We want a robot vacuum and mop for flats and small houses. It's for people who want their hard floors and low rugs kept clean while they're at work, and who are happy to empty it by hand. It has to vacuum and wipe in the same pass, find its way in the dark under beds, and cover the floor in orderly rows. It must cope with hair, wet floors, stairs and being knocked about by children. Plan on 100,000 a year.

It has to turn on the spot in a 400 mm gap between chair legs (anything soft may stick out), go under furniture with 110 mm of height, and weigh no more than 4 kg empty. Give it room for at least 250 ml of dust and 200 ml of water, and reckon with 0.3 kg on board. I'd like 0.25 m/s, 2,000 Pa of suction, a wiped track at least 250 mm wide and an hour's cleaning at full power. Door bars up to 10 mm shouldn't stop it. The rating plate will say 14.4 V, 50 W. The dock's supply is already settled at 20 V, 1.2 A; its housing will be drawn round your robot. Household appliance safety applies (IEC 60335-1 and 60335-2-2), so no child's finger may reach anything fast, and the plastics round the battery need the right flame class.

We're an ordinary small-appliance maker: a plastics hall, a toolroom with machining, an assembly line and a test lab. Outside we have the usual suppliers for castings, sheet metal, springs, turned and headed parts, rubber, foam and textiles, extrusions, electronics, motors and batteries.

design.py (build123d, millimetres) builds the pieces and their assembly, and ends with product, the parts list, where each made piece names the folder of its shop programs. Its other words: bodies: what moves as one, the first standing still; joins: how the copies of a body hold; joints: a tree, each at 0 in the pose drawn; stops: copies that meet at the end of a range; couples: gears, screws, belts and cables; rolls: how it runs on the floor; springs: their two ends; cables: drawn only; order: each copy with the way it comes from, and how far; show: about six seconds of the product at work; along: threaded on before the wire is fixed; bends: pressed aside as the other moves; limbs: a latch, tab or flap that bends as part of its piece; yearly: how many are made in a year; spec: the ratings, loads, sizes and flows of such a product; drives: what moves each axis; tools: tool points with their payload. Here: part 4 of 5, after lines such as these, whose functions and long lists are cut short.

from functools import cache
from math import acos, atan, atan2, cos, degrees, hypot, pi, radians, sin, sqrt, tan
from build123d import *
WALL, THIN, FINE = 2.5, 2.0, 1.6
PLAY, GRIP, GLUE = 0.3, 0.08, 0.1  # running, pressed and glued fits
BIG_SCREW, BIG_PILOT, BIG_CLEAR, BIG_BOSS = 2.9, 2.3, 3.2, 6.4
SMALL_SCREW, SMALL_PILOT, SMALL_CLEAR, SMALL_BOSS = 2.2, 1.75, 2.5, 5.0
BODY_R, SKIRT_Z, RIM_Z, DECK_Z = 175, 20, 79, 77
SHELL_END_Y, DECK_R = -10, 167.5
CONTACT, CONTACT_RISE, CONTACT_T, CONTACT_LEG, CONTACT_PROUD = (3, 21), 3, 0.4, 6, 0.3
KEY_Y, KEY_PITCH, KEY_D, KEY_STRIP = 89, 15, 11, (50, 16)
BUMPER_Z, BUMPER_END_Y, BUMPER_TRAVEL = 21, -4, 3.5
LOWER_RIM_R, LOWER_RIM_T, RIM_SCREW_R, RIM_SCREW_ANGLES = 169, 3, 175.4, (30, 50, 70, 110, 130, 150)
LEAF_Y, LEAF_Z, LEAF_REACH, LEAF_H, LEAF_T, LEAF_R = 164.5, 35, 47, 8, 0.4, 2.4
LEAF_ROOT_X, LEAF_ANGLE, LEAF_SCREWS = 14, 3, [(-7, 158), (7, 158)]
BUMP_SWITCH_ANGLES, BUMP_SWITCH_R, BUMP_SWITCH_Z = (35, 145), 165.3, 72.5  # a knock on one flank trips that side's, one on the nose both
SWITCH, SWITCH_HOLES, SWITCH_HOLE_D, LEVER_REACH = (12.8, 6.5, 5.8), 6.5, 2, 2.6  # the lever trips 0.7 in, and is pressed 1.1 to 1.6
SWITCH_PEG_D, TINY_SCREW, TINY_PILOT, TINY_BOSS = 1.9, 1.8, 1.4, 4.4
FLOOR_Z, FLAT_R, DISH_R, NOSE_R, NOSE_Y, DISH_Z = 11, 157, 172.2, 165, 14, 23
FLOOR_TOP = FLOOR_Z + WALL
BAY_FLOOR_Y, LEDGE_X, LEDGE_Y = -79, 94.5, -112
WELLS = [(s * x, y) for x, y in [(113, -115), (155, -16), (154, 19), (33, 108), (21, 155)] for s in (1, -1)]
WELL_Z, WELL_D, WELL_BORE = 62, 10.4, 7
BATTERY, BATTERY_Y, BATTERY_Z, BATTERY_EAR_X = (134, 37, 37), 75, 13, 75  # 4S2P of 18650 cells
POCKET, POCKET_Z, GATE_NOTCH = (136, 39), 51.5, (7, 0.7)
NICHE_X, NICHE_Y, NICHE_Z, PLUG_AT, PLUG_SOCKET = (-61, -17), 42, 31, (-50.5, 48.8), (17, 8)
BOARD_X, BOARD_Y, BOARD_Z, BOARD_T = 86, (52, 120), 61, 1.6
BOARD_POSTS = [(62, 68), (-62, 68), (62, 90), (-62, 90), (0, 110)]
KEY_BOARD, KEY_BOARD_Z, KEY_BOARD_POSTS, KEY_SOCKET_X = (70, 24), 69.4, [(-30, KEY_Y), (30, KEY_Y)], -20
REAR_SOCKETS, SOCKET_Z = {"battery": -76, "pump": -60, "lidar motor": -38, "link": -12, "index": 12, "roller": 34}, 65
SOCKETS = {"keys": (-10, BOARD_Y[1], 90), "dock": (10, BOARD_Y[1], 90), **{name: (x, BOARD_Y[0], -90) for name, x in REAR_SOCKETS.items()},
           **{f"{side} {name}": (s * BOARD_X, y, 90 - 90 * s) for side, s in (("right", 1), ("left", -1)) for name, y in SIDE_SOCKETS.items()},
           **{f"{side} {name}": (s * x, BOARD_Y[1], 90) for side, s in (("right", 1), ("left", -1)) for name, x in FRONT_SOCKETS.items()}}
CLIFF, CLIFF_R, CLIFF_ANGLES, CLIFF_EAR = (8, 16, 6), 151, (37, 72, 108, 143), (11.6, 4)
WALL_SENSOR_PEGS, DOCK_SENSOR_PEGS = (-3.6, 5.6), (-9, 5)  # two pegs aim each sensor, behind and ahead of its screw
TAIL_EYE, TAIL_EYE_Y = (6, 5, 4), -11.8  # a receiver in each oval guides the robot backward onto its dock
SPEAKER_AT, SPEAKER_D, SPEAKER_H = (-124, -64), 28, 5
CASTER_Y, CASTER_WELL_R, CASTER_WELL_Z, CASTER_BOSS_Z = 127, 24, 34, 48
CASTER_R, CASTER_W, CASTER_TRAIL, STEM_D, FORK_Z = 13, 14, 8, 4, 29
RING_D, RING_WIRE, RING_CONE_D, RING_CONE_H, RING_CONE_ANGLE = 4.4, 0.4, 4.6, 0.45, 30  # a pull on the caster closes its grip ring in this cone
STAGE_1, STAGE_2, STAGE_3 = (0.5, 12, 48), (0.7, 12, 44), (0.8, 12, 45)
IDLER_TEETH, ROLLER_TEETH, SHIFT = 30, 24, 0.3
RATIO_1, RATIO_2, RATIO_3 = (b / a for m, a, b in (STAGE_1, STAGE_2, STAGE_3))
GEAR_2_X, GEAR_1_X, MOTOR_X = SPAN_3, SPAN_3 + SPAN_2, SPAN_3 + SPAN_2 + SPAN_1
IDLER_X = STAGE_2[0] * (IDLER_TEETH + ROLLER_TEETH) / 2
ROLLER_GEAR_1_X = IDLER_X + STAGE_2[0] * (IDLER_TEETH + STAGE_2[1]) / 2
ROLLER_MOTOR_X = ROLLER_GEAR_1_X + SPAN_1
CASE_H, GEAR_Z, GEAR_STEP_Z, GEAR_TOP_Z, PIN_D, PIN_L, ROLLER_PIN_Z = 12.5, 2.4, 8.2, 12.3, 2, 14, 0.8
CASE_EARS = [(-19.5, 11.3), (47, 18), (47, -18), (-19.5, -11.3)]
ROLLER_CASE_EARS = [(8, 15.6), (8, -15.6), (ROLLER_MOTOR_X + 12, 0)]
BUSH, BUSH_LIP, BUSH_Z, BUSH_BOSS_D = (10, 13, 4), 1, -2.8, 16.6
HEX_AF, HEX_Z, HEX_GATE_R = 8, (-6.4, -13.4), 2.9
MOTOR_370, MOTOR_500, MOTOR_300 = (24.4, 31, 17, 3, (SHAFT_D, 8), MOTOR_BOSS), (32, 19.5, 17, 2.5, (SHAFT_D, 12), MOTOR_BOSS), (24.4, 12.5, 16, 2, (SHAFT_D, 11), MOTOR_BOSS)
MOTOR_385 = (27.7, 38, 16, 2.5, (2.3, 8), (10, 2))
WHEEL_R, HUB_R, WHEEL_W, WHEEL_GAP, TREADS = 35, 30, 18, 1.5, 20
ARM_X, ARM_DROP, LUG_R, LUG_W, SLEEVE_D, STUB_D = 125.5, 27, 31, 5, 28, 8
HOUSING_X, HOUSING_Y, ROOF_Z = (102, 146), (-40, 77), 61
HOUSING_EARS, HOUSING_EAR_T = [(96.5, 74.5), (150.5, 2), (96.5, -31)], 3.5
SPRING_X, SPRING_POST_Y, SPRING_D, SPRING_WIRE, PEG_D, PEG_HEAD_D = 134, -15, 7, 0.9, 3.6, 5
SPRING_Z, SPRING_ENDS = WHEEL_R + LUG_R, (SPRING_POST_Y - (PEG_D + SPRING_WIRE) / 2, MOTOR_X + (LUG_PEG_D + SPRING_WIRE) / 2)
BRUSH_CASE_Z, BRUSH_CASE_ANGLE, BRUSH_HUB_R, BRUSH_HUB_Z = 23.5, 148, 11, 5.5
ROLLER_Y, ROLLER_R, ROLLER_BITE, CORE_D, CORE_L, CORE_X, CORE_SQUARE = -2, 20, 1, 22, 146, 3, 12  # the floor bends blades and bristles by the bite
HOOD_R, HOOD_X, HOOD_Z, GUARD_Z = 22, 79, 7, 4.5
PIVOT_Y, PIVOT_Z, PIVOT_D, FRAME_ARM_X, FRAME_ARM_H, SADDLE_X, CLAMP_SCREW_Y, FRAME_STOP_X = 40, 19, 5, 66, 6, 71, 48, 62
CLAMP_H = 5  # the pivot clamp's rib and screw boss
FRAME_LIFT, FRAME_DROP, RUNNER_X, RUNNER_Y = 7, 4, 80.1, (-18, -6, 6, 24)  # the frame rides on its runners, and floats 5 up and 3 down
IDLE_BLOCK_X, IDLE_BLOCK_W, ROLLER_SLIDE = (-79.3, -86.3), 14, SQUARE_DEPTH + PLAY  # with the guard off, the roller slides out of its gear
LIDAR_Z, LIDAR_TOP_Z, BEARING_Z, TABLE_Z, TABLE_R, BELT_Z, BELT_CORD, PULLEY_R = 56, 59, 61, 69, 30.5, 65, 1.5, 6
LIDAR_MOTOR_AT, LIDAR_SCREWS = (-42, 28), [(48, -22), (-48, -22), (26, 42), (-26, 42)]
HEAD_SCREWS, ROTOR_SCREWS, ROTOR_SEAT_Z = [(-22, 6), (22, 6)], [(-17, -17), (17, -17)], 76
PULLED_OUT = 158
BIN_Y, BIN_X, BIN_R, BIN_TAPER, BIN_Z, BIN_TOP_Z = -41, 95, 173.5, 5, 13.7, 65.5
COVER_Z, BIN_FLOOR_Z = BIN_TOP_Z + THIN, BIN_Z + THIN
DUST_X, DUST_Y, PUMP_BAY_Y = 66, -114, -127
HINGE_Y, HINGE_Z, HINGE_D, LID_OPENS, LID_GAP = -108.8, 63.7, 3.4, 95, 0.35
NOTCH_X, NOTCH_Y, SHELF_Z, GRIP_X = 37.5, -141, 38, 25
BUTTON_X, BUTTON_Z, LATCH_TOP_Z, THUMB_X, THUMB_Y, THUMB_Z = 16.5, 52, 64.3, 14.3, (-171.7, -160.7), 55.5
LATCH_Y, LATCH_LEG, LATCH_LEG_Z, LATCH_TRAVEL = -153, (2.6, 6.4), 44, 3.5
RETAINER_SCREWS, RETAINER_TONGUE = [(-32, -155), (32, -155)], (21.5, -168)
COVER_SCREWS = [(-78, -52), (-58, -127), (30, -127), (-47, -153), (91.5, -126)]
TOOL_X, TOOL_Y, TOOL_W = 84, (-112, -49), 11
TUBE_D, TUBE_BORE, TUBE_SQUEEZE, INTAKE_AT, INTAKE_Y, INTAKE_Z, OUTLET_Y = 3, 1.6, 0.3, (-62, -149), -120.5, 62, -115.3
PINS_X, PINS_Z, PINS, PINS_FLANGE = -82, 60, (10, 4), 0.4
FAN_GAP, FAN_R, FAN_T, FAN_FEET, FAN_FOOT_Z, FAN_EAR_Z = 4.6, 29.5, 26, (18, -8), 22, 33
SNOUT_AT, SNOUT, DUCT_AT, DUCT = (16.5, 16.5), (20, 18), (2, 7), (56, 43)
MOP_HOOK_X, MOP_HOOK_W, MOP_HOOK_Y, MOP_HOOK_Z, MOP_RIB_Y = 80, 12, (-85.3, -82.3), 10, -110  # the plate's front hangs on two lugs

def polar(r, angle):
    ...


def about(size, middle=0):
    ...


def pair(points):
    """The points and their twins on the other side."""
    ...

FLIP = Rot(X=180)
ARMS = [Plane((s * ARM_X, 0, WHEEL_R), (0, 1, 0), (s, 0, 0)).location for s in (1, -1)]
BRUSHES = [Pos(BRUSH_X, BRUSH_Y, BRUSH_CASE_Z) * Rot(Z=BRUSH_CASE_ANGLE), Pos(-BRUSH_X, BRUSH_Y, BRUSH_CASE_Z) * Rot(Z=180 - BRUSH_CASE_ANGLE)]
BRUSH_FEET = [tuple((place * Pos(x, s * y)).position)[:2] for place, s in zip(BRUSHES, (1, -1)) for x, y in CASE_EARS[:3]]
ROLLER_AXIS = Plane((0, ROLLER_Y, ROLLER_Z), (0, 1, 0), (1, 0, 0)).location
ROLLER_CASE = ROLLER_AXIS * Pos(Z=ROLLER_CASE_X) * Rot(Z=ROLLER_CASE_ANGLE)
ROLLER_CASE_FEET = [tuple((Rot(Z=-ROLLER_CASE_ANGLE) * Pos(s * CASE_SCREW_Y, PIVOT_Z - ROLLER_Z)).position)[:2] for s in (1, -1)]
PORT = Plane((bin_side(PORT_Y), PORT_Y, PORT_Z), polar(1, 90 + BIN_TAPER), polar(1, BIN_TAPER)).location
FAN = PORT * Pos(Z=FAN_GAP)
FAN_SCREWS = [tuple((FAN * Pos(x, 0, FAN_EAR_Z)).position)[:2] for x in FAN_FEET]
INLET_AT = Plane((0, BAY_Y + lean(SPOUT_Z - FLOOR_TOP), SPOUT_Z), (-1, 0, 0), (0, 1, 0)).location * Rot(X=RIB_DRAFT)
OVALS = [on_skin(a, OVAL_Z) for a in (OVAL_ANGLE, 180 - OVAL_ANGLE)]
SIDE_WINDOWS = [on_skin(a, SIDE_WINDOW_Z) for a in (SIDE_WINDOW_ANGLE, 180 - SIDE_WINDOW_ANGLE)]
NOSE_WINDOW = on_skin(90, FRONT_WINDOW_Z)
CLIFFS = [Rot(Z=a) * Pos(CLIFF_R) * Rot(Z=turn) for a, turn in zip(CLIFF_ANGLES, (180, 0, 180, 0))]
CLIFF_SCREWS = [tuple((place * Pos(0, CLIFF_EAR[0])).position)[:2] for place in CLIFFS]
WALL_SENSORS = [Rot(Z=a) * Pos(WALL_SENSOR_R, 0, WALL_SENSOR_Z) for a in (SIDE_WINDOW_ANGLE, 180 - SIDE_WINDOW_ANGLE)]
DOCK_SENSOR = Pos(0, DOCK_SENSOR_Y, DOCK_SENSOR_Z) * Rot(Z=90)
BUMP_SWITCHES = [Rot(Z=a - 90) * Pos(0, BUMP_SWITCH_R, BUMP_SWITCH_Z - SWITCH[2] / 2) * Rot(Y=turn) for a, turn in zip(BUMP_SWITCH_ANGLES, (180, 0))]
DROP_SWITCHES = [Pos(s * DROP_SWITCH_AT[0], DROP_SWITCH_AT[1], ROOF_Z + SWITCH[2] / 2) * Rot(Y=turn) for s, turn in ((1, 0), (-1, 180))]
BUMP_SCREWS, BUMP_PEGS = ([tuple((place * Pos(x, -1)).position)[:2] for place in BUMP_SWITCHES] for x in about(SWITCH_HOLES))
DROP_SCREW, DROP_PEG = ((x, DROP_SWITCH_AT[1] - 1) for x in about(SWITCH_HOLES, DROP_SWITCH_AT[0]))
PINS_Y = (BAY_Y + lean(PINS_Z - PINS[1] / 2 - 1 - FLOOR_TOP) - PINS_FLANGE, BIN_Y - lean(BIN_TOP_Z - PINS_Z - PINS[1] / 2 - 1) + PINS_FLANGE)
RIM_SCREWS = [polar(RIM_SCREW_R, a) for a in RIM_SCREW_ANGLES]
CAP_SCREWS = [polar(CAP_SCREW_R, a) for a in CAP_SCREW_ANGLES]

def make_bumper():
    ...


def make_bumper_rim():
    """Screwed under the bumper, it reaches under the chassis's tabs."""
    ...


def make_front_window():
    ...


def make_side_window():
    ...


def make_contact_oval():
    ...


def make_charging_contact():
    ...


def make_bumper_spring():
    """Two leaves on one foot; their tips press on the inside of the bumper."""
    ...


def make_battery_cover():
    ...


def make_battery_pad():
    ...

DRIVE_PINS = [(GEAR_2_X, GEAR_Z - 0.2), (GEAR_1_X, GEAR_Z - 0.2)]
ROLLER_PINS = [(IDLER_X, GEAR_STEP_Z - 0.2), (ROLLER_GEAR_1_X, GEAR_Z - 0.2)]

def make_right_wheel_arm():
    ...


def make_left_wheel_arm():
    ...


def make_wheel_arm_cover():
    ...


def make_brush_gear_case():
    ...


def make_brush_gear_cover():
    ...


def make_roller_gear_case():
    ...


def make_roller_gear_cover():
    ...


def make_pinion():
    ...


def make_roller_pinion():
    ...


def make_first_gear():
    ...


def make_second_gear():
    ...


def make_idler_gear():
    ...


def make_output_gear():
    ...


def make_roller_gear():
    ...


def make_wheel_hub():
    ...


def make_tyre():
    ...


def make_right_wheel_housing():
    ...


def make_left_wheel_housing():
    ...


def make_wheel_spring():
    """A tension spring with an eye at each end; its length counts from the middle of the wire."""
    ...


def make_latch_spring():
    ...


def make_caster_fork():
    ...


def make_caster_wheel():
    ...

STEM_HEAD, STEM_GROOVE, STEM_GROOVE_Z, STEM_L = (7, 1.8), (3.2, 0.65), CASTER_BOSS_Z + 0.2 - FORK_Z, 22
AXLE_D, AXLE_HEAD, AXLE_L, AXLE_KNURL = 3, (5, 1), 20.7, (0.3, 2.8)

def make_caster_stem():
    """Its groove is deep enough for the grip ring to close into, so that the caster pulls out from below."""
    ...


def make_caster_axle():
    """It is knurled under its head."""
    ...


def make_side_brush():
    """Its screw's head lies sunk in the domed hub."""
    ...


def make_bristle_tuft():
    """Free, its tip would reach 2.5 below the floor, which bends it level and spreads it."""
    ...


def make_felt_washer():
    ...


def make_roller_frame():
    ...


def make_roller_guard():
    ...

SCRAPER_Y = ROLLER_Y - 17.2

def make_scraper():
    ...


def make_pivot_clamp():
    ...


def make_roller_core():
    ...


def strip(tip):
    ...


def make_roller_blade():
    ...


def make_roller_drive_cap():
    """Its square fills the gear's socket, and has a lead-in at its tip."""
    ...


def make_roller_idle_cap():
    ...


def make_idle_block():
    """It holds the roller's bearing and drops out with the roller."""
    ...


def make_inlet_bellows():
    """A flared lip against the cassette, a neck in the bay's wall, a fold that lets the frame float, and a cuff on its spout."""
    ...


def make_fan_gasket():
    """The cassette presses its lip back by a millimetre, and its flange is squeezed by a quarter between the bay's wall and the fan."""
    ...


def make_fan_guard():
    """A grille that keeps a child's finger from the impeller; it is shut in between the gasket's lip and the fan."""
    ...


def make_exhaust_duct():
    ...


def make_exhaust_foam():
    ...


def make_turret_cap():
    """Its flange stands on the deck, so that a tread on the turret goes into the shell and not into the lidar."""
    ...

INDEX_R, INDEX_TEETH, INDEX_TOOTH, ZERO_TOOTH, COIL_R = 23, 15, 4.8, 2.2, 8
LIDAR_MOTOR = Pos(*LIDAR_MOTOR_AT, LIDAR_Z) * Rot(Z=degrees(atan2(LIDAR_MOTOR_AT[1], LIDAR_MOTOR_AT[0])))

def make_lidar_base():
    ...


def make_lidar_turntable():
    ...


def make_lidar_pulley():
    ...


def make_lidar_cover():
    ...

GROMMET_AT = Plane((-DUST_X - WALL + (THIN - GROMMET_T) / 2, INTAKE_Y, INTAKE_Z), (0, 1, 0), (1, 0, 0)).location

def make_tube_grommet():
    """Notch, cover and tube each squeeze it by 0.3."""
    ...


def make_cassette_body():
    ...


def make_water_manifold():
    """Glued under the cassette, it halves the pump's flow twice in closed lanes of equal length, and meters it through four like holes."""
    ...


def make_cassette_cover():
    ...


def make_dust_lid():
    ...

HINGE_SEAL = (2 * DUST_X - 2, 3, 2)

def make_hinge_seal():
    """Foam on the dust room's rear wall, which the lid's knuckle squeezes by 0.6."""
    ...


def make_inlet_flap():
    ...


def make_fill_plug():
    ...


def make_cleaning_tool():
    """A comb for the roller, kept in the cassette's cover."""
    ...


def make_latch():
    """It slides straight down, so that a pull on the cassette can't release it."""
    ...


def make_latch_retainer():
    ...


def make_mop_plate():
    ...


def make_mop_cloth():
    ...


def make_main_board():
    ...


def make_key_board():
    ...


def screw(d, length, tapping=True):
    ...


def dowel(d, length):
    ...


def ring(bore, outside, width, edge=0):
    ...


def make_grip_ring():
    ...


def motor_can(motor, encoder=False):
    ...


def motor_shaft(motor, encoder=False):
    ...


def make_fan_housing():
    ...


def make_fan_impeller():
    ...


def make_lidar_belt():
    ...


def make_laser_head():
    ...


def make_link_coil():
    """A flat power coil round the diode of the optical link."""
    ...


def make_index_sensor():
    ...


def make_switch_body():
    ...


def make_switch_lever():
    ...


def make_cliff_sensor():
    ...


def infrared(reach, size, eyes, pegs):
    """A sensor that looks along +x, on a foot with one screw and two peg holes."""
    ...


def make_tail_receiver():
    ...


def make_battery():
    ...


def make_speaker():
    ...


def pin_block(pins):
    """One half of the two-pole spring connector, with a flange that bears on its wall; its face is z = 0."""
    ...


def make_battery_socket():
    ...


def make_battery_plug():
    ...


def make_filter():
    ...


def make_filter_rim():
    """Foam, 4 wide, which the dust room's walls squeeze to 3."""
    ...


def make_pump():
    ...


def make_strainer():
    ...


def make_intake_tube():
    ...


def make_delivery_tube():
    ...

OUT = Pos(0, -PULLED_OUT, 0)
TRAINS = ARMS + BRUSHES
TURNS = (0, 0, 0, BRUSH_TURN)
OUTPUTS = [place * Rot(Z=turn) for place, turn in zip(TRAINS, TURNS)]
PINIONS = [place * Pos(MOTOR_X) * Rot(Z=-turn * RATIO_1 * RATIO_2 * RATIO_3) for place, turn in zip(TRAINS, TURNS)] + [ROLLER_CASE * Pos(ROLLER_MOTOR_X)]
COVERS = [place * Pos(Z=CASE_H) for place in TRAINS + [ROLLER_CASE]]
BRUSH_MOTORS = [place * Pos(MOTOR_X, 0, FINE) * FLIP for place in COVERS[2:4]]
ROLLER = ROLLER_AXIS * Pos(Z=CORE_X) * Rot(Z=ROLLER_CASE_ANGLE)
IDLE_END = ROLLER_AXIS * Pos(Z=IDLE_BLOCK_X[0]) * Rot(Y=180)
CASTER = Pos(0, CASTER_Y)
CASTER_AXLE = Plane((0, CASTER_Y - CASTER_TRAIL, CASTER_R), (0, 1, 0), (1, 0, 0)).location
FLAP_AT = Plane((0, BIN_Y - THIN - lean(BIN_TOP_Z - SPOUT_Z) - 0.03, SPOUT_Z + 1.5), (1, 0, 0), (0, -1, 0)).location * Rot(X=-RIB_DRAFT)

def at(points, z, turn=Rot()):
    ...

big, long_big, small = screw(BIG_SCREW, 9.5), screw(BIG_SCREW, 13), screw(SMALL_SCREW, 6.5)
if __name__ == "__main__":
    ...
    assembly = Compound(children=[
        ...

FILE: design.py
        *[place * long_big for place in at(WELLS, WELL_Z - WALL, FLIP)],  # Body screw
        *[place * make_contact_oval() for place in OVALS],  # Contact oval
        *[place * Pos(0, CONTACT_RISE, CONTACT_PROUD) * make_charging_contact() for place in OVALS],  # Charging contact
        Location() * make_bumper(),  # Bumper-1
        Location() * make_bumper_rim(),  # Bumper rim-1
        *[place * small for place in at(RIM_SCREWS, BUMPER_Z - LOWER_RIM_T + 1.6, FLIP)],  # Rim screw
        NOSE_WINDOW * make_front_window(),  # Front window-1
        *[place * make_side_window() for place in SIDE_WINDOWS],  # Side window
        Pos(0, LEAF_Y, LEAF_Z) * make_bumper_spring(),  # Bumper spring-1
        *[place * small for place in at(LEAF_SCREWS, LEAF_Z + LEAF_T)],  # Spring screw
        *[place * make_switch_body() for place in DROP_SWITCHES + BUMP_SWITCHES],  # Microswitch
        *[place * make_switch_lever() for place in DROP_SWITCHES + BUMP_SWITCHES],  # Switch lever
        *[place * screw(TINY_SCREW, 10) for place in at(pair([DROP_SCREW]), ROOF_Z + SWITCH[2]) + at(BUMP_SCREWS, BUMP_SWITCH_Z - SWITCH[2], FLIP)],  # Switch screw
        *[place * Pos(Z=FLOOR_TOP) * make_cliff_sensor() for place in CLIFFS],  # Cliff sensor
        *[place * infrared(10, (9, 25), [(0, 7), (0, 19)], WALL_SENSOR_PEGS) for place in WALL_SENSORS],  # Wall sensor
        DOCK_SENSOR * infrared(19, (32, 14), [(-9, 8), (9, 8)], DOCK_SENSOR_PEGS),  # Dock receiver-1
        *[place * Pos(0, TAIL_EYE_Y, -THIN) * make_tail_receiver() for place in OVALS],  # Tail receiver
        *[place * Pos(Z=FINE) * small for place in WALL_SENSORS + [DOCK_SENSOR] + at(CLIFF_SCREWS, FLOOR_TOP + CLIFF_EAR[1])],  # Sensor screw
        Pos(*SPEAKER_AT, FLOOR_TOP) * make_speaker(),  # Speaker-1

        Pos(0, BATTERY_Y, BATTERY_Z) * make_battery(),  # Battery-1
        Pos(*PLUG_AT, NICHE_Z) * make_battery_socket(),  # Battery socket-1
        Pos(*PLUG_AT, NICHE_Z) * make_battery_plug(),  # Battery plug-1
        Pos(0, BATTERY_Y, POCKET_Z - 2) * make_battery_pad(),  # Battery pad-1
        Pos(0, BATTERY_Y, FLOOR_Z) * make_battery_cover(),  # Battery cover-1
        *[place * big for place in at(pair([(BATTERY_EAR_X, BATTERY_Y)]), FLOOR_Z + 3, FLIP)],  # Battery screw
        Pos(Z=BOARD_Z) * make_main_board(),  # Main board-1
        Pos(0, KEY_Y, KEY_BOARD_Z) * make_key_board(),  # Key board-1
        *[place * small for place in at(BOARD_POSTS, BOARD_Z + BOARD_T) + at(KEY_BOARD_POSTS, KEY_BOARD_Z, FLIP)],  # Board screw
        CASTER * make_caster_fork(),  # Caster fork-1
        CASTER * Pos(Z=FORK_Z) * make_caster_stem(),  # Caster stem-1
        CASTER * Pos(Z=FORK_Z + STEM_GROOVE_Z + RING_WIRE / 2) * make_grip_ring(),  # Caster clip-1
        CASTER_AXLE * make_caster_wheel(),  # Caster wheel-1
        CASTER_AXLE * Pos(Z=AXLE_L / 2) * FLIP * make_caster_axle(),  # Caster axle-1
        ARMS[0] * make_right_wheel_arm(),  # Right wheel arm-1
        ARMS[1] * make_left_wheel_arm(),  # Left wheel arm-1
        *[place * make_wheel_arm_cover() for place in COVERS[:2]],  # Wheel arm cover
        *[place * make_brush_gear_case() for place in BRUSHES],  # Brush gear case
        *[place * make_brush_gear_cover() for place in COVERS[2:4]],  # Brush gear cover
        ROLLER_CASE * make_roller_gear_case(),  # Roller gear case-1
        COVERS[4] * make_roller_gear_cover(),  # Roller gear cover-1
        *[place * Pos(x, y, FINE) * small for place, ears in zip(COVERS, [CASE_EARS] * 4 + [ROLLER_CASE_EARS]) for x, y in ears],  # Case screw
        *[place * Pos(Z=z) * ring(*BUSH) for place in TRAINS + [ROLLER_CASE] for z in (BUSH_Z + BUSH_LIP, CASE_H)],  # Bush
        *[place * Pos(x) * dowel(PIN_D, PIN_L) for place, pins in zip(TRAINS + [ROLLER_CASE * Pos(Z=ROLLER_PIN_Z)], [DRIVE_PINS] * 4 + [ROLLER_PINS]) for x, top in pins],  # Gear pin
        *[place * make_pinion() for place in PINIONS[:4]],  # Pinion
        PINIONS[4] * make_roller_pinion(),  # Roller pinion-1
        *[place * Pos(GEAR_1_X) * Rot(Z=turn * RATIO_2 * RATIO_3) * make_first_gear() for place, turn in zip(TRAINS, TURNS)],  # First gear
        ROLLER_CASE * Pos(ROLLER_GEAR_1_X) * Rot(Z=180 / STAGE_2[1]) * make_first_gear(),  # First gear-5
        *[place * Pos(GEAR_2_X) * Rot(Z=-turn * RATIO_3) * make_second_gear() for place, turn in zip(TRAINS, TURNS)],  # Second gear
        *[place * make_output_gear() for place in OUTPUTS],  # Output gear
        ROLLER_CASE * Pos(IDLER_X) * make_idler_gear(),  # Idler gear-1
        ROLLER_CASE * make_roller_gear(),  # Roller gear-1
        *[place * Pos(MOTOR_X) * Rot(Z=turn) * motor_can(MOTOR_370, True) for place, turn in zip(ARMS, (0, 180))],  # Wheel motor
        *[place * Pos(MOTOR_X) * motor_shaft(MOTOR_370, True) for place in ARMS],  # Wheel motor shaft
        *[place * Pos(MOTOR_X, y, FINE) * screw(3, 5, False) for place in ARMS for y in about(MOTOR_370[2])],  # Wheel motor screw
        *[place * motor_can(MOTOR_500) for place in BRUSH_MOTORS],  # Brush motor
        *[place * motor_shaft(MOTOR_500) for place in BRUSH_MOTORS],  # Brush motor shaft
        ROLLER_CASE * Pos(ROLLER_MOTOR_X) * motor_can(MOTOR_385),  # Roller motor-1
        ROLLER_CASE * Pos(ROLLER_MOTOR_X) * motor_shaft(MOTOR_385),  # Roller motor shaft-1
        *[place * Pos(0, y, FINE) * screw(2.5, 5, False) for place, motor in zip(BRUSH_MOTORS + PINIONS[4:], (MOTOR_500, MOTOR_500, MOTOR_385)) for y in about(motor[2])],  # Motor screw
        *[place * make_wheel_hub() for place in ARMS],  # Wheel hub
        *[place * make_tyre() for place in ARMS],  # Tyre
        *[place * Pos(Z=HEX_Z[1] - FINE) * FLIP * big for place in TRAINS],  # Hub screw
        Location() * make_right_wheel_housing(),  # Right wheel housing-1
        Location() * make_left_wheel_housing(),  # Left wheel housing-1
        *[place * long_big for place in at(pair(HOUSING_EARS), WHEEL_R + HOUSING_EAR_T)],  # Housing screw
        *[Pos(x, SPRING_ENDS[0], SPRING_Z) * Rot(X=-90) * Rot(Z=90) * make_wheel_spring() for x in (SPRING_X, -SPRING_X)],  # Wheel spring
        *[place * small for place in at(BRUSH_FEET, BRUSH_CASE_Z - FINE, FLIP)],  # Brush drive screw
        *[place * Rot(Z=turn) * make_side_brush() for place, turn in zip(OUTPUTS[2:], (60, 0))],  # Side brush
        *[place * Rot(Z=turn + 120 * k) * make_bristle_tuft() for place, turn in zip(OUTPUTS[2:], (60, 0)) for k in range(3)],  # Bristle tuft
        *[place * Pos(Z=BUSH_Z - 2) * make_felt_washer() for place in BRUSHES],  # Felt washer
        Location() * make_roller_frame(),  # Roller frame-1
        Location() * make_roller_guard(),  # Roller guard-1
        Pos(CORE_X, SCRAPER_Y, GUARD_Z) * make_scraper(),  # Scraper-1
        *[ROLLER_CASE * Pos(x, y, THIN) * big for x, y in ROLLER_CASE_FEET],  # Roller drive screw
        *[Pos(x, PIVOT_Y, PIVOT_Z) * make_pivot_clamp() for x in (SADDLE_X, -SADDLE_X)],  # Pivot clamp
        *[place * screw(SMALL_SCREW, 9.5) for place in at(pair([(SADDLE_X, CLAMP_SCREW_Y)]), PIVOT_Z + CLAMP_H)],  # Clamp screw
        ROLLER * make_roller_core(),  # Roller core-1
        *[ROLLER * Rot(Z=a) * make_roller_blade() for a in (0, 180)],  # Roller blade
        *[ROLLER * Rot(Z=a) * strip(3.2) for a in (90, 270)],  # Bristle strip
        ROLLER * Pos(Z=CORE_L / 2) * make_roller_drive_cap(),  # Roller drive cap-1
        ROLLER * Pos(Z=-CORE_L / 2) * FLIP * make_roller_idle_cap(),  # Roller idle cap-1
        IDLE_END * make_idle_block(),  # Idle block-1
        IDLE_END * ring(4, 5.6, 4),  # Roller bearing inner ring-1
        IDLE_END * ring(5.9, 9, 4, 0.3),  # Roller bearing outer ring-1
        INLET_AT * make_inlet_bellows(),  # Inlet bellows-1
        PORT * make_fan_gasket(),  # Fan gasket-1
        FAN * make_fan_guard(),  # Fan guard-1
        FAN * make_fan_housing(),  # Fan housing-1
        FAN * make_fan_impeller(),  # Fan impeller-1
        *[place * ring(BIG_CLEAR, 7, 1) for place in at(FAN_SCREWS, FAN_FOOT_Z - 1)],  # Fan mount
        *[place * big for place in at(FAN_SCREWS, FAN_FOOT_Z + THIN)],  # Fan screw
        FAN * Pos(Z=FAN_T) * make_exhaust_duct(),  # Exhaust duct-1
        FAN * Pos(*DUCT_AT, FAN_T + FINE + 3) * make_exhaust_foam(),  # Exhaust foam-1
        Pos(PINS_X, PINS_Y[0], PINS_Z) * Rot(X=90) * pin_block(True),  # Pump pins-1
        Location() * make_turret_cap(),  # Turret cap-1
        Location() * make_lidar_base(),  # Lidar base-1
        Location() * make_lidar_turntable(),  # Lidar turntable-1
        Location() * make_lidar_cover(),  # Lidar cover-1
        Location() * make_laser_head(),  # Laser head-1
        Pos(Z=BEARING_Z) * ring(20, 23.8, 7),  # Lidar bearing inner ring-1
        Pos(Z=BEARING_Z) * ring(24.3, 32, 7, 0.3),  # Lidar bearing outer ring-1
        *[place * make_link_coil() for place in (Pos(Z=BEARING_Z + 4), Pos(Z=TABLE_Z + 3) * FLIP)],  # Link coil
        Pos(INDEX_R, 0, LIDAR_TOP_Z - THIN) * make_index_sensor(),  # Index sensor-1
        LIDAR_MOTOR * motor_can(MOTOR_300),  # Lidar motor-1
        LIDAR_MOTOR * motor_shaft(MOTOR_300),  # Lidar motor shaft-1
        *[LIDAR_MOTOR * Pos(0, y, LIDAR_TOP_Z - LIDAR_Z) * screw(2, 5, False) for y in about(MOTOR_300[2])],  # Lidar motor screw
        Pos(*LIDAR_MOTOR_AT) * make_lidar_pulley(),  # Lidar pulley-1
        Location() * make_lidar_belt(),  # Lidar belt-1
        *[place * small for place in at(HEAD_SCREWS + ROTOR_SCREWS, ROTOR_SEAT_Z + FINE)],  # Rotor screw
        *[place * screw(SMALL_SCREW, 9.5) for place in at(CAP_SCREWS, LIDAR_Z, FLIP)],  # Cap screw
        *[place * big for place in at(LIDAR_SCREWS, LIDAR_Z, FLIP)],  # Lidar screw
        OUT * make_cassette_body(),  # Cassette body-1
        OUT * make_cassette_cover(),  # Cassette cover-1
        *[OUT * place * small for place in at(COVER_SCREWS, COVER_Z - 2.4)],  # Cover screw
        OUT * make_dust_lid(),  # Dust lid-1
        OUT * make_filter(),  # Filter-1
        OUT * make_filter_rim(),  # Filter rim-1
        OUT * Pos(0, DUST_Y + 0.03, BIN_TOP_Z - HINGE_SEAL[1] / 2) * Rot(X=-90) * make_hinge_seal(),  # Hinge seal-1
        OUT * FLAP_AT * make_inlet_flap(),  # Inlet flap-1
        OUT * make_fill_plug(),  # Fill plug-1
        OUT * Pos(TOOL_X, sum(TOOL_Y) / 2, BIN_TOP_Z) * make_cleaning_tool(),  # Cleaning tool-1
        OUT * make_latch(),  # Latch-1
        OUT * Pos(0, LATCH_Y, SHELF_Z + THIN) * make_latch_spring(),  # Latch spring-1
        OUT * make_latch_retainer(),  # Latch retainer-1
        *[OUT * place * small for place in at(RETAINER_SCREWS, COVER_Z - 2.4)],  # Retainer screw
        OUT * make_pump(),  # Pump-1
        OUT * make_strainer(),  # Strainer-1
        OUT * make_intake_tube(),  # Intake tube-1
        OUT * GROMMET_AT * make_tube_grommet(),  # Tube grommet-1
        OUT * make_delivery_tube(),  # Delivery tube-1
        OUT * make_water_manifold(),  # Water manifold-1
        OUT * Pos(PINS_X, PINS_Y[1], PINS_Z) * Rot(X=-90) * pin_block(False),  # Pump contacts-1
        OUT * make_mop_plate(),  # Mop plate-1
        OUT * make_mop_cloth(),  # Mop cloth-1
    ])


# The product

def copies(name, *numbers):
    return [f"{name}-{k}" for k in numbers or (1,)]


def run(name, first, last):
    return copies(name, *range(first, last + 1))


def one(*names):
    return [f"{name}-1" for name in names]


def point(place, *local):
    return [round(v, 2) + 0 for v in (place * Pos(*(local or (0, 0, 0)))).position]


def way(place, *local):
    return [round(v, 4) + 0 for v in (place * Pos(*local)).position - place.position]


def made(name, material, finish, **more):
    return name, {"folder": name.lower().replace(" ", "_"), "material": material, "finish": finish, **more}


def bought(name, what, material=None, finish=None, grams=None, **more):
    looks = {"material": material, "finish": finish, "grams": grams}
    return name, {"bought": what, **{k: v for k, v in looks.items() if v}, **more}


def motor(name, what, size, grams):
    tapped = [{"male": False, "d": size[3], "pitch": {2: 0.4, 2.5: 0.45, 3: 0.5}[size[3]], "from": [0, y, 0], "to": [0, y, -4]} for y in about(size[2])]
    what += ", with a knurled shaft end"
    return [bought(name, what, "steel", "zinc steel", grams, threads=tapped), bought(f"{name} shaft", what, "steel", "steel")]


FILTER_NAME = "pleated E11 filter cartridge with mesh and a foam rim, 134 x 73 x 8"
WHITE, GREY, DARK, BLACK, CLEAR = "white plastic", "#9a9a9c plastic", "#38383a plastic", "black plastic", "clear"
SWITCH_NAME, FAN_NAME = "lever microswitch 12.8 x 5.8 x 6.5, 30 V 1 A", "brushless blower motor 60 mm with driver, 14.4 V 30 W, 21000 rpm, 2700 Pa"
PIECES = dict([
    *(made(name, "PC-ABS V0", WHITE) for name in ("Chassis", "Upper shell", "Battery cover")),
    *(made(name, "ABS", WHITE) for name in ("Bumper", "Bumper rim", "Turret cap")),
    *(made(name, "ABS", "#c8c8ca plastic") for name in ("Right wheel arm", "Left wheel arm", "Wheel arm cover", "Right wheel housing", "Left wheel housing", "Wheel hub", "Roller guard", "Latch retainer", "Cleaning tool")),
    *(made(name, "ABS", DARK) for name in ("Brush gear case", "Brush gear cover", "Roller gear case", "Roller gear cover", "Roller frame", "Roller core", "Exhaust duct", "Fan guard", "Lidar base", "Lidar turntable")),
    *(made(name, "acetal (POM)", "#eeeadc plastic") for name in ("First gear", "Output gear", "Roller gear", "Lidar pulley", "Pivot clamp", "Idle block")),
    *(made(name, "PA6", "#d8d2b8 plastic") for name in ("Pinion", "Roller pinion", "Second gear", "Idler gear", "Roller drive cap", "Roller idle cap", "Caster fork")),
    *(made(name, "PC", CLEAR) for name in ("Cassette body", "Cassette cover", "Dust lid", "Water manifold", "Mop plate")),
    *(made(name, "PC", BLACK) for name in ("Front window", "Side window")),
    made("Contact oval", "PC", DARK),  # like the windows, of a tint that passes infrared
    made("Top lid", "PC", WHITE),
    made("Lidar cover", "PC", "#1440b4 plastic"),
    made("Latch", "acetal (POM)", "#58585a plastic"),
    made("Caster wheel", "acetal (POM)", DARK),
    made("Tyre", "TPE", "black rubber"),
    made("Side brush", "TPU", "#d0d0d0 plastic"),
    made("Roller blade", "TPE", GREY),
    made("Scraper", "rubber NBR", "black rubber"),
    made("Inlet bellows", "silicone", "black rubber", flexible=True),
    made("Fan gasket", "rubber EPDM", "black rubber"),
    made("Inlet flap", "rubber NBR", GREY),
    made("Key strip", "silicone", WHITE),
    made("Fill plug", "silicone", GREY),
    made("Tube grommet", "silicone", WHITE),
    made("Exhaust foam", "foam", BLACK),
    made("Battery pad", "foam", BLACK),
    made("Hinge seal", "foam", "#e0e0e0 plastic"),
    made("Felt washer", "felt", GREY),
    made("Mop cloth", "felt", "#c4c4c6 plastic"),  # microfibre nonwoven
    made("Charging contact", "brass C260", "nickel"),
    made("Bumper spring", "stainless spring steel 301", "stainless steel", flexible=True),
    made("Wheel spring", "spring steel", "zinc steel"),
    made("Latch spring", "stainless steel 304", "stainless steel"),
    *(made(name, "cold-heading steel C10C", "zinc steel") for name in ("Caster stem", "Caster axle")),
    made("Main board", "FR4", "green"),
    made("Key board", "FR4", "green"),
    *(bought(f"{use} screw", "TAPPING 2.9x13") for use in ("Body", "Housing")),
    *(bought(f"{use} screw", "TAPPING 2.9x9.5") for use in ("Battery", "Hub", "Roller drive", "Fan", "Lidar")),
    *(bought(f"{use} screw", "TAPPING 2.2x6.5") for use in ("Rim", "Spring", "Sensor", "Board", "Case", "Brush drive", "Rotor")),
    *(bought(f"{use} screw", "TAPPING 2.2x9.5") for use in ("Clamp", "Cap")),
    bought("Switch screw", "TAPPING 1.8x10"),
    *(bought(f"{use} screw", "TAPPING 2.2x6.5", "stainless steel 304", "stainless steel") for use in ("Cover", "Retainer")),
    # the motors' screws have a locking patch on their thread
    bought("Wheel motor screw", "ISO7045 M3x5"),
    bought("Motor screw", "ISO7045 M2.5x5"),
    bought("Lidar motor screw", "ISO7045 M2x5"),
    bought("Gear pin", "ISO2338 2x14"),
    bought("Caster clip", "round wire grip ring 4.4 x 0.4", "spring steel", "steel", 0.01, flexible=True),
    *(bought(f"Lidar bearing {which} ring", "BEARING 6804") for which in ("inner", "outer")),
    *(bought(f"Roller bearing {which} ring", "BEARING 684") for which in ("inner", "outer")),
    bought("Bush", "oil-filled sintered bush 10 x 13 x 4", "sintered bronze", "bronze", 1.5),
    *motor("Wheel motor", "DC motor RS-370 with Hall encoder, 14.4 V 3 W, 4400 rpm", MOTOR_370, 58),
    *motor("Brush motor", "DC motor RF-500, 14.4 V 1.5 W, 8200 rpm", MOTOR_500, 46),
    *motor("Roller motor", "DC motor RS-385, 14.4 V 10 W, 10000 rpm", MOTOR_385, 78),
    *motor("Lidar motor", "DC motor RF-300, 5 V 0.3 W, 1650 rpm", MOTOR_300, 22),
    bought("Fan housing", FAN_NAME, "PBT-GF30", BLACK, 140),
    bought("Fan impeller", FAN_NAME, "PBT-GF30", GREY, 30),
    bought("Fan mount", "rubber washer 3.2 x 7 x 1", "rubber", "black rubber", 0.1),
    bought("Lidar belt", "round drive belt 1.5 mm, 212 long", "rubber", "black rubber", 0.5),
    bought("Laser head", "laser triangulation head, class 1, 5 V 0.5 W", "PC", BLACK, 22),
    bought("Link coil", "inductive power coil 16 mm with optical data link, 5 V", "copper", "copper", 3),
    bought("Index sensor", "slotted photo-interrupter, 3.3 V", "PC", BLACK, 0.4),
    bought("Microswitch", SWITCH_NAME, "PBT-GF30", BLACK, 0.8),
    bought("Switch lever", SWITCH_NAME, "stainless spring steel 301", "stainless steel", 0.1, flexible=True),
    bought("Cliff sensor", "infrared reflex sensor module, 3.3 V", "PC", BLACK, 2),
    bought("Wall sensor", "infrared distance sensor module, 3.3 V", "PC", BLACK, 4),
    bought("Dock receiver", "twin infrared receiver module 38 kHz, 3.3 V", "PC", BLACK, 5),
    bought("Tail receiver", "infrared receiver module 38 kHz, 3.3 V", "PC", BLACK, 0.4),
    bought("Speaker", "loudspeaker 28 mm, 8 ohm 1 W", "steel", BLACK, 7),
    bought("Battery", "lithium-ion battery pack 4S2P 18650, 14.4 V 5200 mAh, with protection board and thermistor", "PVC", "#2a6fd0 plastic", 400),
    bought("Battery socket", "panel socket, 4 poles, 7 A, keyed", "PA6", WHITE, 1.5),
    bought("Battery plug", "latching cable plug, 4 poles, 7 A, keyed", "PA6", WHITE, 1.2),
    bought("Pump pins", "spring-pin connector, 2 poles, 2 A, 2 mm stroke", "PBT-GF30", BLACK, 0.5),
    bought("Pump contacts", "contact pad block, 2 poles, 2 A", "PBT-GF30", BLACK, 0.4),
    bought("Pump", "micro diaphragm pump with check valves, 5 V 0.5 W", "PP", "#d8c48c plastic", 14),
    bought("Strainer", "intake strainer, nylon mesh in an ABS cage", "ABS", GREY, 2),
    *(bought(f"{use} tube", "silicone tube 3 x 1.6", "silicone", CLEAR, tube=TUBE_D) for use in ("Intake", "Delivery")),
    bought("Filter", FILTER_NAME, "paper", "#f4f4f2 plastic", 25),
    bought("Filter rim", FILTER_NAME, "foam", "#e0e0e0 plastic", 1),
    bought("Bristle tuft", "nylon bristle tuft, 60 long", "PA6", "#b4b4b4 plastic", 0.3, flexible=True),
    bought("Bristle strip", "nylon strip brush, 146 long", "PA6", BLACK, 3.5),
])

SIDES = (("right", 1, 1), ("left", 2, -1))
BODIES = {"chassis": [], "bumper": one("Bumper", "Bumper rim", "Front window") + run("Side window", 1, 2) + run("Rim screw", 1, 6),
          "caster": one("Caster fork", "Caster stem", "Caster clip", "Caster axle"), "caster wheel": one("Caster wheel"),
          "roller frame": one("Roller frame", "Roller guard", "Scraper", "Roller gear case", "Roller gear cover", "Roller motor", "Idle block", "Roller bearing outer ring")
          + run("Case screw", 17, 19) + run("Bush", 9, 10) + run("Gear pin", 9, 10) + run("Motor screw", 5, 6) + run("Roller drive screw", 1, 2),
          "roller": one("Roller core", "Roller drive cap", "Roller idle cap", "Roller gear", "Roller bearing inner ring") + run("Roller blade", 1, 2) + run("Bristle strip", 1, 2),
          "roller idler": one("Idler gear"), "roller first gear": copies("First gear", 5), "roller motor": one("Roller motor shaft", "Roller pinion"),
          "lidar": one("Lidar turntable", "Lidar cover", "Laser head", "Lidar bearing outer ring") + ["Link coil-2"] + run("Rotor screw", 1, 4),
          "lidar motor": one("Lidar motor shaft", "Lidar pulley"), "fan": one("Fan impeller"),
          "cassette": one("Cassette body", "Cassette cover", "Filter", "Filter rim", "Hinge seal", "Inlet flap", "Fill plug", "Cleaning tool", "Latch spring", "Latch retainer", "Pump", "Strainer", "Intake tube", "Delivery tube", "Pump contacts", "Mop plate", "Mop cloth")
          + one("Tube grommet", "Water manifold") + run("Cover screw", 1, 5) + run("Retainer screw", 1, 2),
          "latch": one("Latch"), "dust lid": one("Dust lid")}


def hinge(name, on, place, axis, **more):
    return {"name": name, "type": "hinge", "on": on, "moves": name, "at": point(place), "axis": list(axis), **more}


X, ROLLING, UP, DOWN = (1, 0, 0), (-1, 0, 0), (0, 0, 1), (0, 0, -1)
JOINTS = [
    # struck on a flank, the bumper also gives 2 sideways in the V seats of its hooks
    {"name": "bumper", "type": "slide", "on": "chassis", "moves": "bumper", "at": [0, DECK_R, DECK_Z], "axis": [0, -1, 0], "range": [0, BUMPER_TRAVEL]},
    hinge("caster", "chassis", CASTER * Pos(Z=CASTER_WELL_Z + 7), UP), hinge("caster wheel", "caster", CASTER_AXLE, ROLLING),
    hinge("roller frame", "chassis", Pos(0, PIVOT_Y, PIVOT_Z), ROLLING, range=[-FRAME_DROP, FRAME_LIFT], holds_by="load", lifted=True), hinge("roller", "roller frame", ROLLER_AXIS, ROLLING),
    hinge("roller idler", "roller frame", ROLLER_CASE * Pos(IDLER_X, 0, GEAR_STEP_Z), ROLLING), hinge("roller first gear", "roller frame", ROLLER_CASE * Pos(ROLLER_GEAR_1_X, 0, GEAR_STEP_Z), ROLLING),
    hinge("roller motor", "roller frame", PINIONS[4], ROLLING),
    hinge("lidar", "chassis", Pos(Z=BELT_Z), UP), hinge("lidar motor", "chassis", LIDAR_MOTOR, UP), hinge("fan", "chassis", FAN * Pos(Z=FAN_T - 7), way(FAN, 0, 0, 1)),
    {"name": "cassette", "type": "slide", "on": "chassis", "moves": "cassette", "at": [0, BAY_FLOOR_Y, BIN_Z], "axis": [0, 1, 0], "range": [0, PULLED_OUT], "comes_out": True, "after": {"latch": LATCH_TRAVEL}},
    {"name": "latch", "type": "slide", "on": "cassette", "moves": "latch", "at": point(OUT, 0, LATCH_Y, BUTTON_Z), "axis": list(DOWN), "range": [0, LATCH_TRAVEL]},
    hinge("dust lid", "cassette", OUT * Pos(0, HINGE_Y, HINGE_Z), X, range=[0, LID_OPENS], holds_by=one("Dust lid", "Cassette body"), after={"lid catch": 6}),
]
STOPS = [{"joint": joint, "at": value, "between": one(a, b)} for joint, value, a, b in [
    ("bumper", 0, "Bumper", "Chassis"), ("bumper", BUMPER_TRAVEL, "Bumper", "Chassis"), ("roller frame", -FRAME_DROP, "Roller frame", "Chassis"), ("roller frame", FRAME_LIFT, "Roller frame", "Upper shell"),
    ("latch", 0, "Latch", "Latch retainer"), ("latch", LATCH_TRAVEL, "Latch", "Cassette body"), ("dust lid", 0, "Dust lid", "Cassette body"), ("dust lid", LID_OPENS, "Dust lid", "Cassette cover")]]
COUPLES = [
    {"follows": "roller idler", "drive": "roller", "ratio": -ROLLER_TEETH / IDLER_TEETH, "between": one("Idler gear", "Roller gear")},
    {"follows": "roller first gear", "drive": "roller idler", "ratio": -IDLER_TEETH / STAGE_2[1], "between": ["First gear-5", "Idler gear-1"]},
    {"follows": "roller motor", "drive": "roller first gear", "ratio": -RATIO_1, "between": ["Roller pinion-1", "First gear-5"]},
    {"follows": "lidar motor", "drive": "lidar", "between": one("Lidar pulley", "Lidar turntable"), "belt": "Lidar belt-1"},
]
DRIVES = [{"joint": "roller", "by": one("Roller motor", "Roller motor shaft"), "rated": 0.06, "peak": 0.3, "speed": 7500},
          {"joint": "lidar", "by": one("Lidar motor", "Lidar motor shaft"), "rated": 0.003, "peak": 0.01, "speed": 1980},
          {"joint": "fan", "by": one("Fan housing", "Fan impeller"), "rated": 0.011, "peak": 0.02, "speed": 126000}]
SPRINGS = [{"copy": "Latch spring-1", "from": ["cassette", point(OUT, 0, LATCH_Y, SHELF_Z + THIN)], "to": ["latch", point(OUT, 0, LATCH_Y, LATCH_TOP_Z - THIN)]}]
JOINS = [[f"{a}-1", f"{b}-1", how] for a, b, how in [
    ("Top lid", "Upper shell", "glue"),  # on double-sided tape
    ("Front window", "Bumper", "glue"), ("Speaker", "Chassis", "glue"), ("Battery pad", "Chassis", "glue"), ("Pump pins", "Chassis", "press"),
    ("Caster stem", "Caster fork", "press"), ("Caster axle", "Caster fork", "press"), ("Fan gasket", "Chassis", "press"), ("Fan guard", "Fan gasket", "press"), ("Hinge seal", "Cassette body", "glue"),
    ("Inlet bellows", "Chassis", "press"),  # buttoned in like a grommet, on neutral-cure (alkoxy) silicone adhesive; the same holds its cuff on the frame's spout, across the joint
    ("Battery socket", "Chassis", "press"), ("Battery plug", "Battery socket", "press"),  # both have latches of their own
    ("Exhaust duct", "Fan housing", "press"), ("Exhaust foam", "Exhaust duct", "press"), ("Scraper", "Roller guard", "glue"),
    ("Roller guard", "Roller frame", "snap"),  # its four ramps let go at a pull of about 40 N
    ("Roller drive cap", "Roller core", "press"), ("Roller idle cap", "Roller core", "press"), ("Roller bearing inner ring", "Roller idle cap", "press"), ("Roller bearing outer ring", "Idle block", "press"),
    ("Lidar bearing inner ring", "Lidar base", "press"), ("Lidar bearing outer ring", "Lidar turntable", "press"),  # both on crush ribs
    ("Lidar pulley", "Lidar motor shaft", "press"),
    ("Link coil", "Lidar base", "glue"), ("Index sensor", "Lidar base", "press"), ("Cassette cover", "Cassette body", "weld"), ("Inlet flap", "Cassette body", "glue"),
    ("Cleaning tool", "Cassette cover", "press"),  # a light grip that a nail in its eye overcomes
    ("Fill plug", "Cassette cover", "press"), ("Pump contacts", "Cassette body", "press"),
    ("Intake tube", "Pump", "press"), ("Intake tube", "Strainer", "press"), ("Delivery tube", "Pump", "press"), ("Delivery tube", "Cassette body", "press"),
    ("Tube grommet", "Intake tube", "press"), ("Water manifold", "Cassette body", "glue"), ("Strainer", "Cassette body", "glue"), ("Mop plate", "Cassette body", "snap"),
    ("Mop cloth", "Mop plate", "glue"),  # on self-adhesive hook tape
]]
JOINS += [["Link coil-2", "Lidar turntable-1", "glue"]]


def put(names, source=UP, travel=40, **more):
    return {"put": [names] if isinstance(names, str) else names, "from": list(source), "travel": travel, **more}


def first(name):
    return {"put": [name]}


def gearbox(k, case, cover, can, shaft, screws, gears, on_cover=False):
    """The steps that build gear train k, and its press fits."""
    place = (TRAINS + [ROLLER_CASE])[k - 1]
    top, under = way(place, 0, 0, 1), way(place, 0, 0, -1)
    bushes, pins, pinion = run("Bush", 2 * k - 1, 2 * k), run("Gear pin", 2 * k - 1, 2 * k), f"Pinion-{k}" if k <= len(TRAINS) else "Roller pinion-1"
    JOINS.extend([[bushes[0], case, "press"], [bushes[1], cover, "press"], [pinion, shaft, "press"], *([pin, case, "press"] for pin in pins)])
    drive = [put([can, shaft], top if on_cover else under), put(screws, under if on_cover else top), put(pinion, under if on_cover else top)]
    lid = {"group": f"cover {k}", "steps": [first(cover), put(bushes[1], under), *(drive if on_cover else [])]}
    return [lid, first(case), put(bushes[0], top), put(pins, top), *([] if on_cover else drive), *(put(gear, top) for gear in gears), put(f"@cover {k}", top),
            put(run("Case screw", 4 * k - 3, min(4 * k, 19)), top)]


def group(name, steps):
    """A sub-assembly; the groups inside it are built first."""
    return [*(step for step in steps if "group" in step), {"group": name, "steps": [step for step in steps if "group" not in step]}]


GROUPS = []
for side, k, s in SIDES:
    arm, housing, inward = f"{side.title()} wheel arm-1", f"{side.title()} wheel housing-1", (-s, 0, 0)
    BODIES[f"{side} arm"] = [arm, f"Wheel arm cover-{k}", f"Wheel motor-{k}", *run("Case screw", 4 * k - 3, 4 * k), *(copy for name in ("Bush", "Gear pin", "Wheel motor screw") for copy in run(name, 2 * k - 1, 2 * k))]
    JOINTS.append(hinge(f"{side} arm", "chassis", ARMS[k - 1] * Pos(MOTOR_X), X, range=[0, ARM_DROP], lifted=True))
    STOPS += [{"joint": f"{side} arm", "at": value, "between": [arm, housing]} for value in (0, ARM_DROP)]
    SPRINGS.append({"copy": f"Wheel spring-{k}", "from": ["chassis", [s * SPRING_X, SPRING_ENDS[0], SPRING_Z]], "to": [f"{side} arm", [s * SPRING_X, SPRING_ENDS[1], SPRING_Z]]})
    tufts = run("Bristle tuft", 3 * k - 2, 3 * k)
    for name, n, on, axis, carried, motor_name, rating in [
            (f"{side} wheel", k, f"{side} arm", ROLLING, [f"Wheel hub-{k}", f"Tyre-{k}"], "Wheel motor", {"rated": 0.18, "peak": 0.7, "speed": 480}),
            (f"{side} brush", k + 2, "chassis", (0, 0, s), [f"Side brush-{k}", *tufts], "Brush motor", {"rated": 0.05, "peak": 0.25, "speed": 900})]:
        chain = [(name, f"Output gear-{n}", 0, None), (f"{name} second gear", f"Second gear-{n}", GEAR_2_X, RATIO_3), (f"{name} first gear", f"First gear-{n}", GEAR_1_X, RATIO_2), (f"{name} motor", f"Pinion-{n}", MOTOR_X, RATIO_1)]
        for body, gear, x, ratio in chain:
            BODIES[body] = [gear]
            JOINTS.append(hinge(body, on, TRAINS[n - 1] * Pos(x, 0, GEAR_STEP_Z), axis))
        BODIES[name] += [*carried, f"Hub screw-{n}"]
        BODIES[f"{name} motor"].append(f"{motor_name} shaft-{k}")
        COUPLES += [{"follows": b[0], "drive": a[0], "ratio": -b[3], "between": [b[1], a[1]]} for a, b in zip(chain, chain[1:])]
        DRIVES.append({"joint": name, "by": [f"{motor_name}-{k}", f"{motor_name} shaft-{k}"], **rating})
    JOINS += [[f"Tyre-{k}", f"Wheel hub-{k}", "overmould"], *([f"Side brush-{k}", tuft, "overmould"] for tuft in tufts), [f"Side window-{k}", "Bumper-1", "glue"],
              [f"Contact oval-{k}", "Upper shell-1", "glue"], [f"Charging contact-{k}", f"Contact oval-{k}", "press"], [f"Tail receiver-{k}", f"Contact oval-{k}", "glue"]]
    train = lambda n: [f"Output gear-{n}", f"First gear-{n}", f"Second gear-{n}"]
    GROUPS += [*group(f"{side} wheel", [first(f"Wheel hub-{k}"), put(f"Tyre-{k}", inward)]),
               *group(f"{side} wheel arm", [*gearbox(k, arm, f"Wheel arm cover-{k}", f"Wheel motor-{k}", f"Wheel motor shaft-{k}", run("Wheel motor screw", 2 * k - 1, 2 * k), train(k)),
                                            put(f"@{side} wheel", inward), put(f"Hub screw-{k}", inward)]),
               *group(f"{side} brush drive", gearbox(k + 2, f"Brush gear case-{k}", f"Brush gear cover-{k}", f"Brush motor-{k}", f"Brush motor shaft-{k}", run("Motor screw", 2 * k - 1, 2 * k), train(k + 2), True)),
               *group(f"{side} brush", [{"put": tufts}, put(f"Side brush-{k}")]),
               *group(f"{side} oval", [first(f"Contact oval-{k}"), put(f"Charging contact-{k}", way(OVALS[k - 1], 0, 0, 1), 12), put(f"Tail receiver-{k}", way(OVALS[k - 1], 0, 0, -1), 12)])]

FORWARD, BACK = (0, 1, 0), (0, -1, 0)
GROUPS += [
    *group("caster", [first("Caster fork-1"), put("Caster stem-1", DOWN, 45), put("Caster clip-1", UP, 8), put("Caster wheel-1", DOWN), put("Caster axle-1", X)]),
    *group("roller drive", gearbox(5, "Roller gear case-1", "Roller gear cover-1", "Roller motor-1", "Roller motor shaft-1", run("Motor screw", 5, 6), ["First gear-5", "Roller gear-1", "Idler gear-1"])),
    *group("idle end", [first("Idle block-1"), put(one("Roller bearing inner ring", "Roller bearing outer ring"), X)]),

    *group("roller", [first("Roller core-1"), put(run("Roller blade", 1, 2) + run("Bristle strip", 1, 2), X, 160), put("Roller drive cap-1", X), put("Roller idle cap-1", ROLLING), put("@idle end", ROLLING)]),
    *group("guard", [first("Roller guard-1"), put("Scraper-1", DOWN)]),
    *group("roller unit", [first("Roller frame-1"), put("@roller drive", X, 60), put(run("Roller drive screw", 1, 2), X)]),
    *group("turntable", [first("Lidar turntable-1"), put(one("Lidar bearing inner ring", "Lidar bearing outer ring"), DOWN), put("Link coil-2"), put("Laser head-1"), put(run("Rotor screw", 1, 2)),
                         put("Lidar cover-1"), put(run("Rotor screw", 3, 4))]),
    *group("lidar", [first("Lidar base-1"), put(one("Link coil", "Index sensor")), put(one("Lidar motor", "Lidar motor shaft"), DOWN), put(run("Lidar motor screw", 1, 2)), put("Lidar pulley-1"), put("@turntable"),
                     {"put": ["Lidar belt-1"], "in_place": "wound"}]),  # it is stretched over both wheels
    *group("upper shell", [first("Upper shell-1"), *({"put": [f"@{side} oval"], "path": [way(OVALS[k - 1], 0, 0, -3.5), [0, 0, -55]]} for side, k, s in SIDES), put("@lidar", DOWN, 85), put(run("Lidar screw", 1, 4), DOWN),
                           put("Turret cap-1", UP, 50), put(run("Cap screw", 1, 3), DOWN), put("Key board-1", DOWN), put(run("Board screw", 6, 7), DOWN), *(put([f"Microswitch-{k}", f"Switch lever-{k}"], DOWN) for k in (3, 4)), put(run("Switch screw", 3, 4), DOWN)]),
    *group("bumper", [first("Bumper-1"), put("Front window-1", BACK), *(put(f"Side window-{k}", way(SIDE_WINDOWS[k - 1], 0, 0, -1)) for k in (1, 2))]),
    *group("cassette top", [first("Cassette cover-1"), {"put": ["Dust lid-1"], "turn": {"at": point(OUT, 0, HINGE_Y, HINGE_Z), "axis": list(X), "angle": 90}, "path": [[0, 0, -4], [0, 80, 0]]}]),
    *group("mop", [first("Mop plate-1"), put("Mop cloth-1", DOWN)]),
    *group("cassette", [first("Cassette body-1"), put("Pump contacts-1", FORWARD), put(one("Pump", "Strainer", "Latch spring"), UP, 60), put("Tube grommet-1"), put("Water manifold-1", DOWN),
                        {"put": one("Intake tube", "Delivery tube"), "in_place": "threaded"},  # each is bent and pushed on at both ends
                        {"put": ["Inlet flap-1"], "path": [[0, -8, 0], [0, 0, 50]]}, put(one("Filter", "Filter rim")), put("Hinge seal-1"), put("Latch-1"),
                        put("@cassette top"), put(run("Cover screw", 1, 5)), put("Latch retainer-1"), put(run("Retainer screw", 1, 2)), put(one("Fill plug", "Cleaning tool")),
                        {"put": ["@mop"], "turn": {"at": point(OUT, 0, MOP_HOOK_Y[0] + PLAY, MOP_HOOK_Z), "axis": list(X), "angle": 8}, "path": [way(Rot(X=8), 0, 4, 0), [0, 0, -40]]}]),
]
ORDER = [
    *GROUPS, first("Chassis-1"), put(run("Cliff sensor", 1, 4) + one("Speaker"), UP, 70), put(run("Sensor screw", 4, 7), UP, 70), put("Pump pins-1", BACK), put("Battery socket-1", DOWN),
    *(put(f"@{side} wheel arm", UP, 80) for side, k, s in SIDES), put("@roller unit", UP, 80),
    *({"put": [f"Pivot clamp-{k}"], "path": [[0, 0, 10], [s * 8, 0, 0], [0, 14, 0], [0, 0, 60]]} for side, k, s in SIDES), put(run("Clamp screw", 1, 2), UP, 70), put("Inlet bellows-1", BACK),
    put("Fan gasket-1", way(PORT, 0, 0, 1), 12), put("Fan guard-1", way(PORT, 0, 0, 1), 12), put(run("Fan mount", 1, 2)), put(one("Fan housing", "Fan impeller"), UP, 70), put(run("Fan screw", 1, 2), UP, 60),
    put("Exhaust duct-1", way(FAN, 0, 0, 1), 50), put("Exhaust foam-1", way(FAN, 0, 0, 1), 60),
    put(one("Right wheel housing", "Left wheel housing"), UP, 50), put(run("Housing screw", 1, 6), UP, 50),
    *(put([f"Microswitch-{k}", f"Switch lever-{k}"]) for k in (1, 2)), put(run("Switch screw", 1, 2)), *({"put": [f"Wheel spring-{k}"], "path": [[s * 9, 0, 0], [0, 0, 30]]} for side, k, s in SIDES),
    *(put(f"@{side} brush drive", UP, 70) for side, k, s in SIDES), put(run("Brush drive screw", 1, 6), DOWN), put("Bumper spring-1"), put(run("Spring screw", 1, 2)),
    put(run("Wall sensor", 1, 2) + one("Dock receiver")), put(run("Sensor screw", 1, 3)), put("Main board-1"), put(run("Board screw", 1, 5)),
    put("@upper shell", UP, 70), put(run("Body screw", 1, 10), DOWN, 70), put("@bumper", UP, 70), put("Bumper rim-1", DOWN), put(run("Rim screw", 1, 6), DOWN), put("Key strip-1"), put("Top lid-1"),
    put("Battery pad-1", DOWN, 50), put("Battery-1", DOWN, 50), put("Battery plug-1", DOWN), put("Battery cover-1", DOWN), put(run("Battery screw", 1, 2), DOWN),
    put(run("Felt washer", 1, 2), DOWN), *(put(f"@{side} brush", DOWN) for side, k, s in SIDES), put(run("Hub screw", 3, 4), DOWN), put("@caster", DOWN, 50),
    {"put": ["@roller"], "path": [[-ROLLER_SLIDE, 0, 0], [0, 0, -50]]},
    put("@guard", DOWN), put("@cassette", BACK, 40),
]


# Cables

def core(d, finish, corners, on="chassis", start=None):
    """One core along straight runs with rounded corners; start: the moving body that it leaves."""
    ways = [(b - a).normalized() for a, b in zip(corners, corners[1:])]
    marks = [(corners[0], ways[0])]
    for corner, before, after in zip(corners[1:], ways, ways[1:]):
        cut = 3.4 * d * tan(acos(before.dot(after)) / 2)
        marks += [(corner - before * cut, before), (corner + after * cut, after)]
    marks.append((corners[-1], ways[-1]))
    marks = marks[:1] + marks[2:] if start else marks
    return {"d": d, "finish": finish, "through": [[start if start and not k else on, [round(v, 2) + 0 for v in at], [round(v, 3) + 0 for v in way]] for k, (at, way) in enumerate(marks)]}


def route(*corners, side=1):
    """The corners of a cable's way; side -1: its mirror image."""
    return [Vector(side * x, y, z) for x, y, z in corners]


def beside(corners, gap):
    """The way that runs at that distance beside another, and level with it at its end."""
    ways = [(b - a).normalized() for a, b in zip(corners, corners[1:])]
    shift = (ways[-1].cross(Vector(UP)) if abs(ways[-1].Z) < 0.9 else Vector(X)).normalized() * gap
    moved = [corners[-1] + shift]
    for corner, before, after in zip(corners[-2:0:-1], ways[-2::-1], ways[:0:-1]):
        mitre = shift - after * (shift.dot(before) / (1 + before.dot(after)))
        moved.append(corner + mitre)
        shift = mitre - before * mitre.dot(before)
    return [corners[0] + shift, *moved[::-1]]


def ribbon(d, finish, corners, **ends):
    """A flat cable, by its feed and its return; the cores for signals lie along these."""
    return [core(d, colour, beside(corners, gap), **ends) for colour, gap in zip((finish, BLACK), about(d + 0.1))]


def leads(d, feed, back, **ends):
    """A wire from each of two terminals."""
    return [core(d, RED, feed, **ends), core(d, BLACK, back, **ends)]


def socket(name, ahead, pole=0, z=SOCKET_Z):
    """The last run of a cable, into that socket of the main board; pole: how far from its middle. Its keyed plug lies inside the socket's outline."""
    x, y, facing = SOCKETS[name]
    mouth = Vector(x, y, z) + Vector(polar(pole, facing + 90))
    return tuple(mouth + Vector(polar(ahead, facing))), tuple(mouth)


def terminal(place, motor, pole, beyond=0):
    """A motor's solder tag, or a point that far behind it."""
    return point(place, pole * (motor[0] - 7) / 2, 0, -motor[1] - 2 - beyond)


def switch_tag(place, pole, beyond=0, above=0):
    """A microswitch's common or its make contact, or a point that far behind and above it."""
    return point(place, -2.5 + 2.5 * pole, -SWITCH[1] / 2 - 2 - beyond, above)


# Rails: battery, 14.4 V, 5 A through a 6.3 A fuse and the main switch, which the power key closes and the controller holds (off, the board draws under 0.1 mA);
# 5 V, 1.5 A from a step-down converter that the battery or the dock feeds; 3.3 V, 1 A from a second one. The dock gives 20 V, 1.2 A through the contacts to the charger chip, which needs no processor.
# On 14.4 V: each wheel motor by an H-bridge (limited to 1.6 A; 2 A plug), the roller motor by another (3.3 A; 10 A plug), the brush motors by low-side switches with shunts that sense a jam (0.4 A),
# the fan by its own driver (2.1 to 2.5 A; 3 A plug, with speed command and feedback).
# On 5 V: lidar motor and pump by low-side switches, the lidar's link coil by a resonant driver at 100 kHz, and the speaker by its amplifier. The pump's line also tells that the cassette is home; without it, fan and roller stay off.
# On 3.3 V: the Linux module, which takes the lidar's data, maps and has the Wi-Fi; the controller, and to its inputs the wheel encoders (in the motors' cables), index, cliff, wall, dock and tail sensors,
# bumper and drop switches, and the keys. The controller stops all drives on the power key, a cliff or a dropped wheel.
# Every lead of the upper shell has a loop that lets the shell stand 100 over the chassis while it is plugged in
SIGNAL, POWER, MAIN, RED, PALE = 1, 1.4, 1.8, "red plastic", "#e8e8e8 plastic"  # AWG 28, 24 and 20
LANE_Z, UNDER_LIDAR_Z, REAR_LANE_Y = ROOF_Z + 2, LIDAR_Z - 5, BOARD_Y[0] - 5
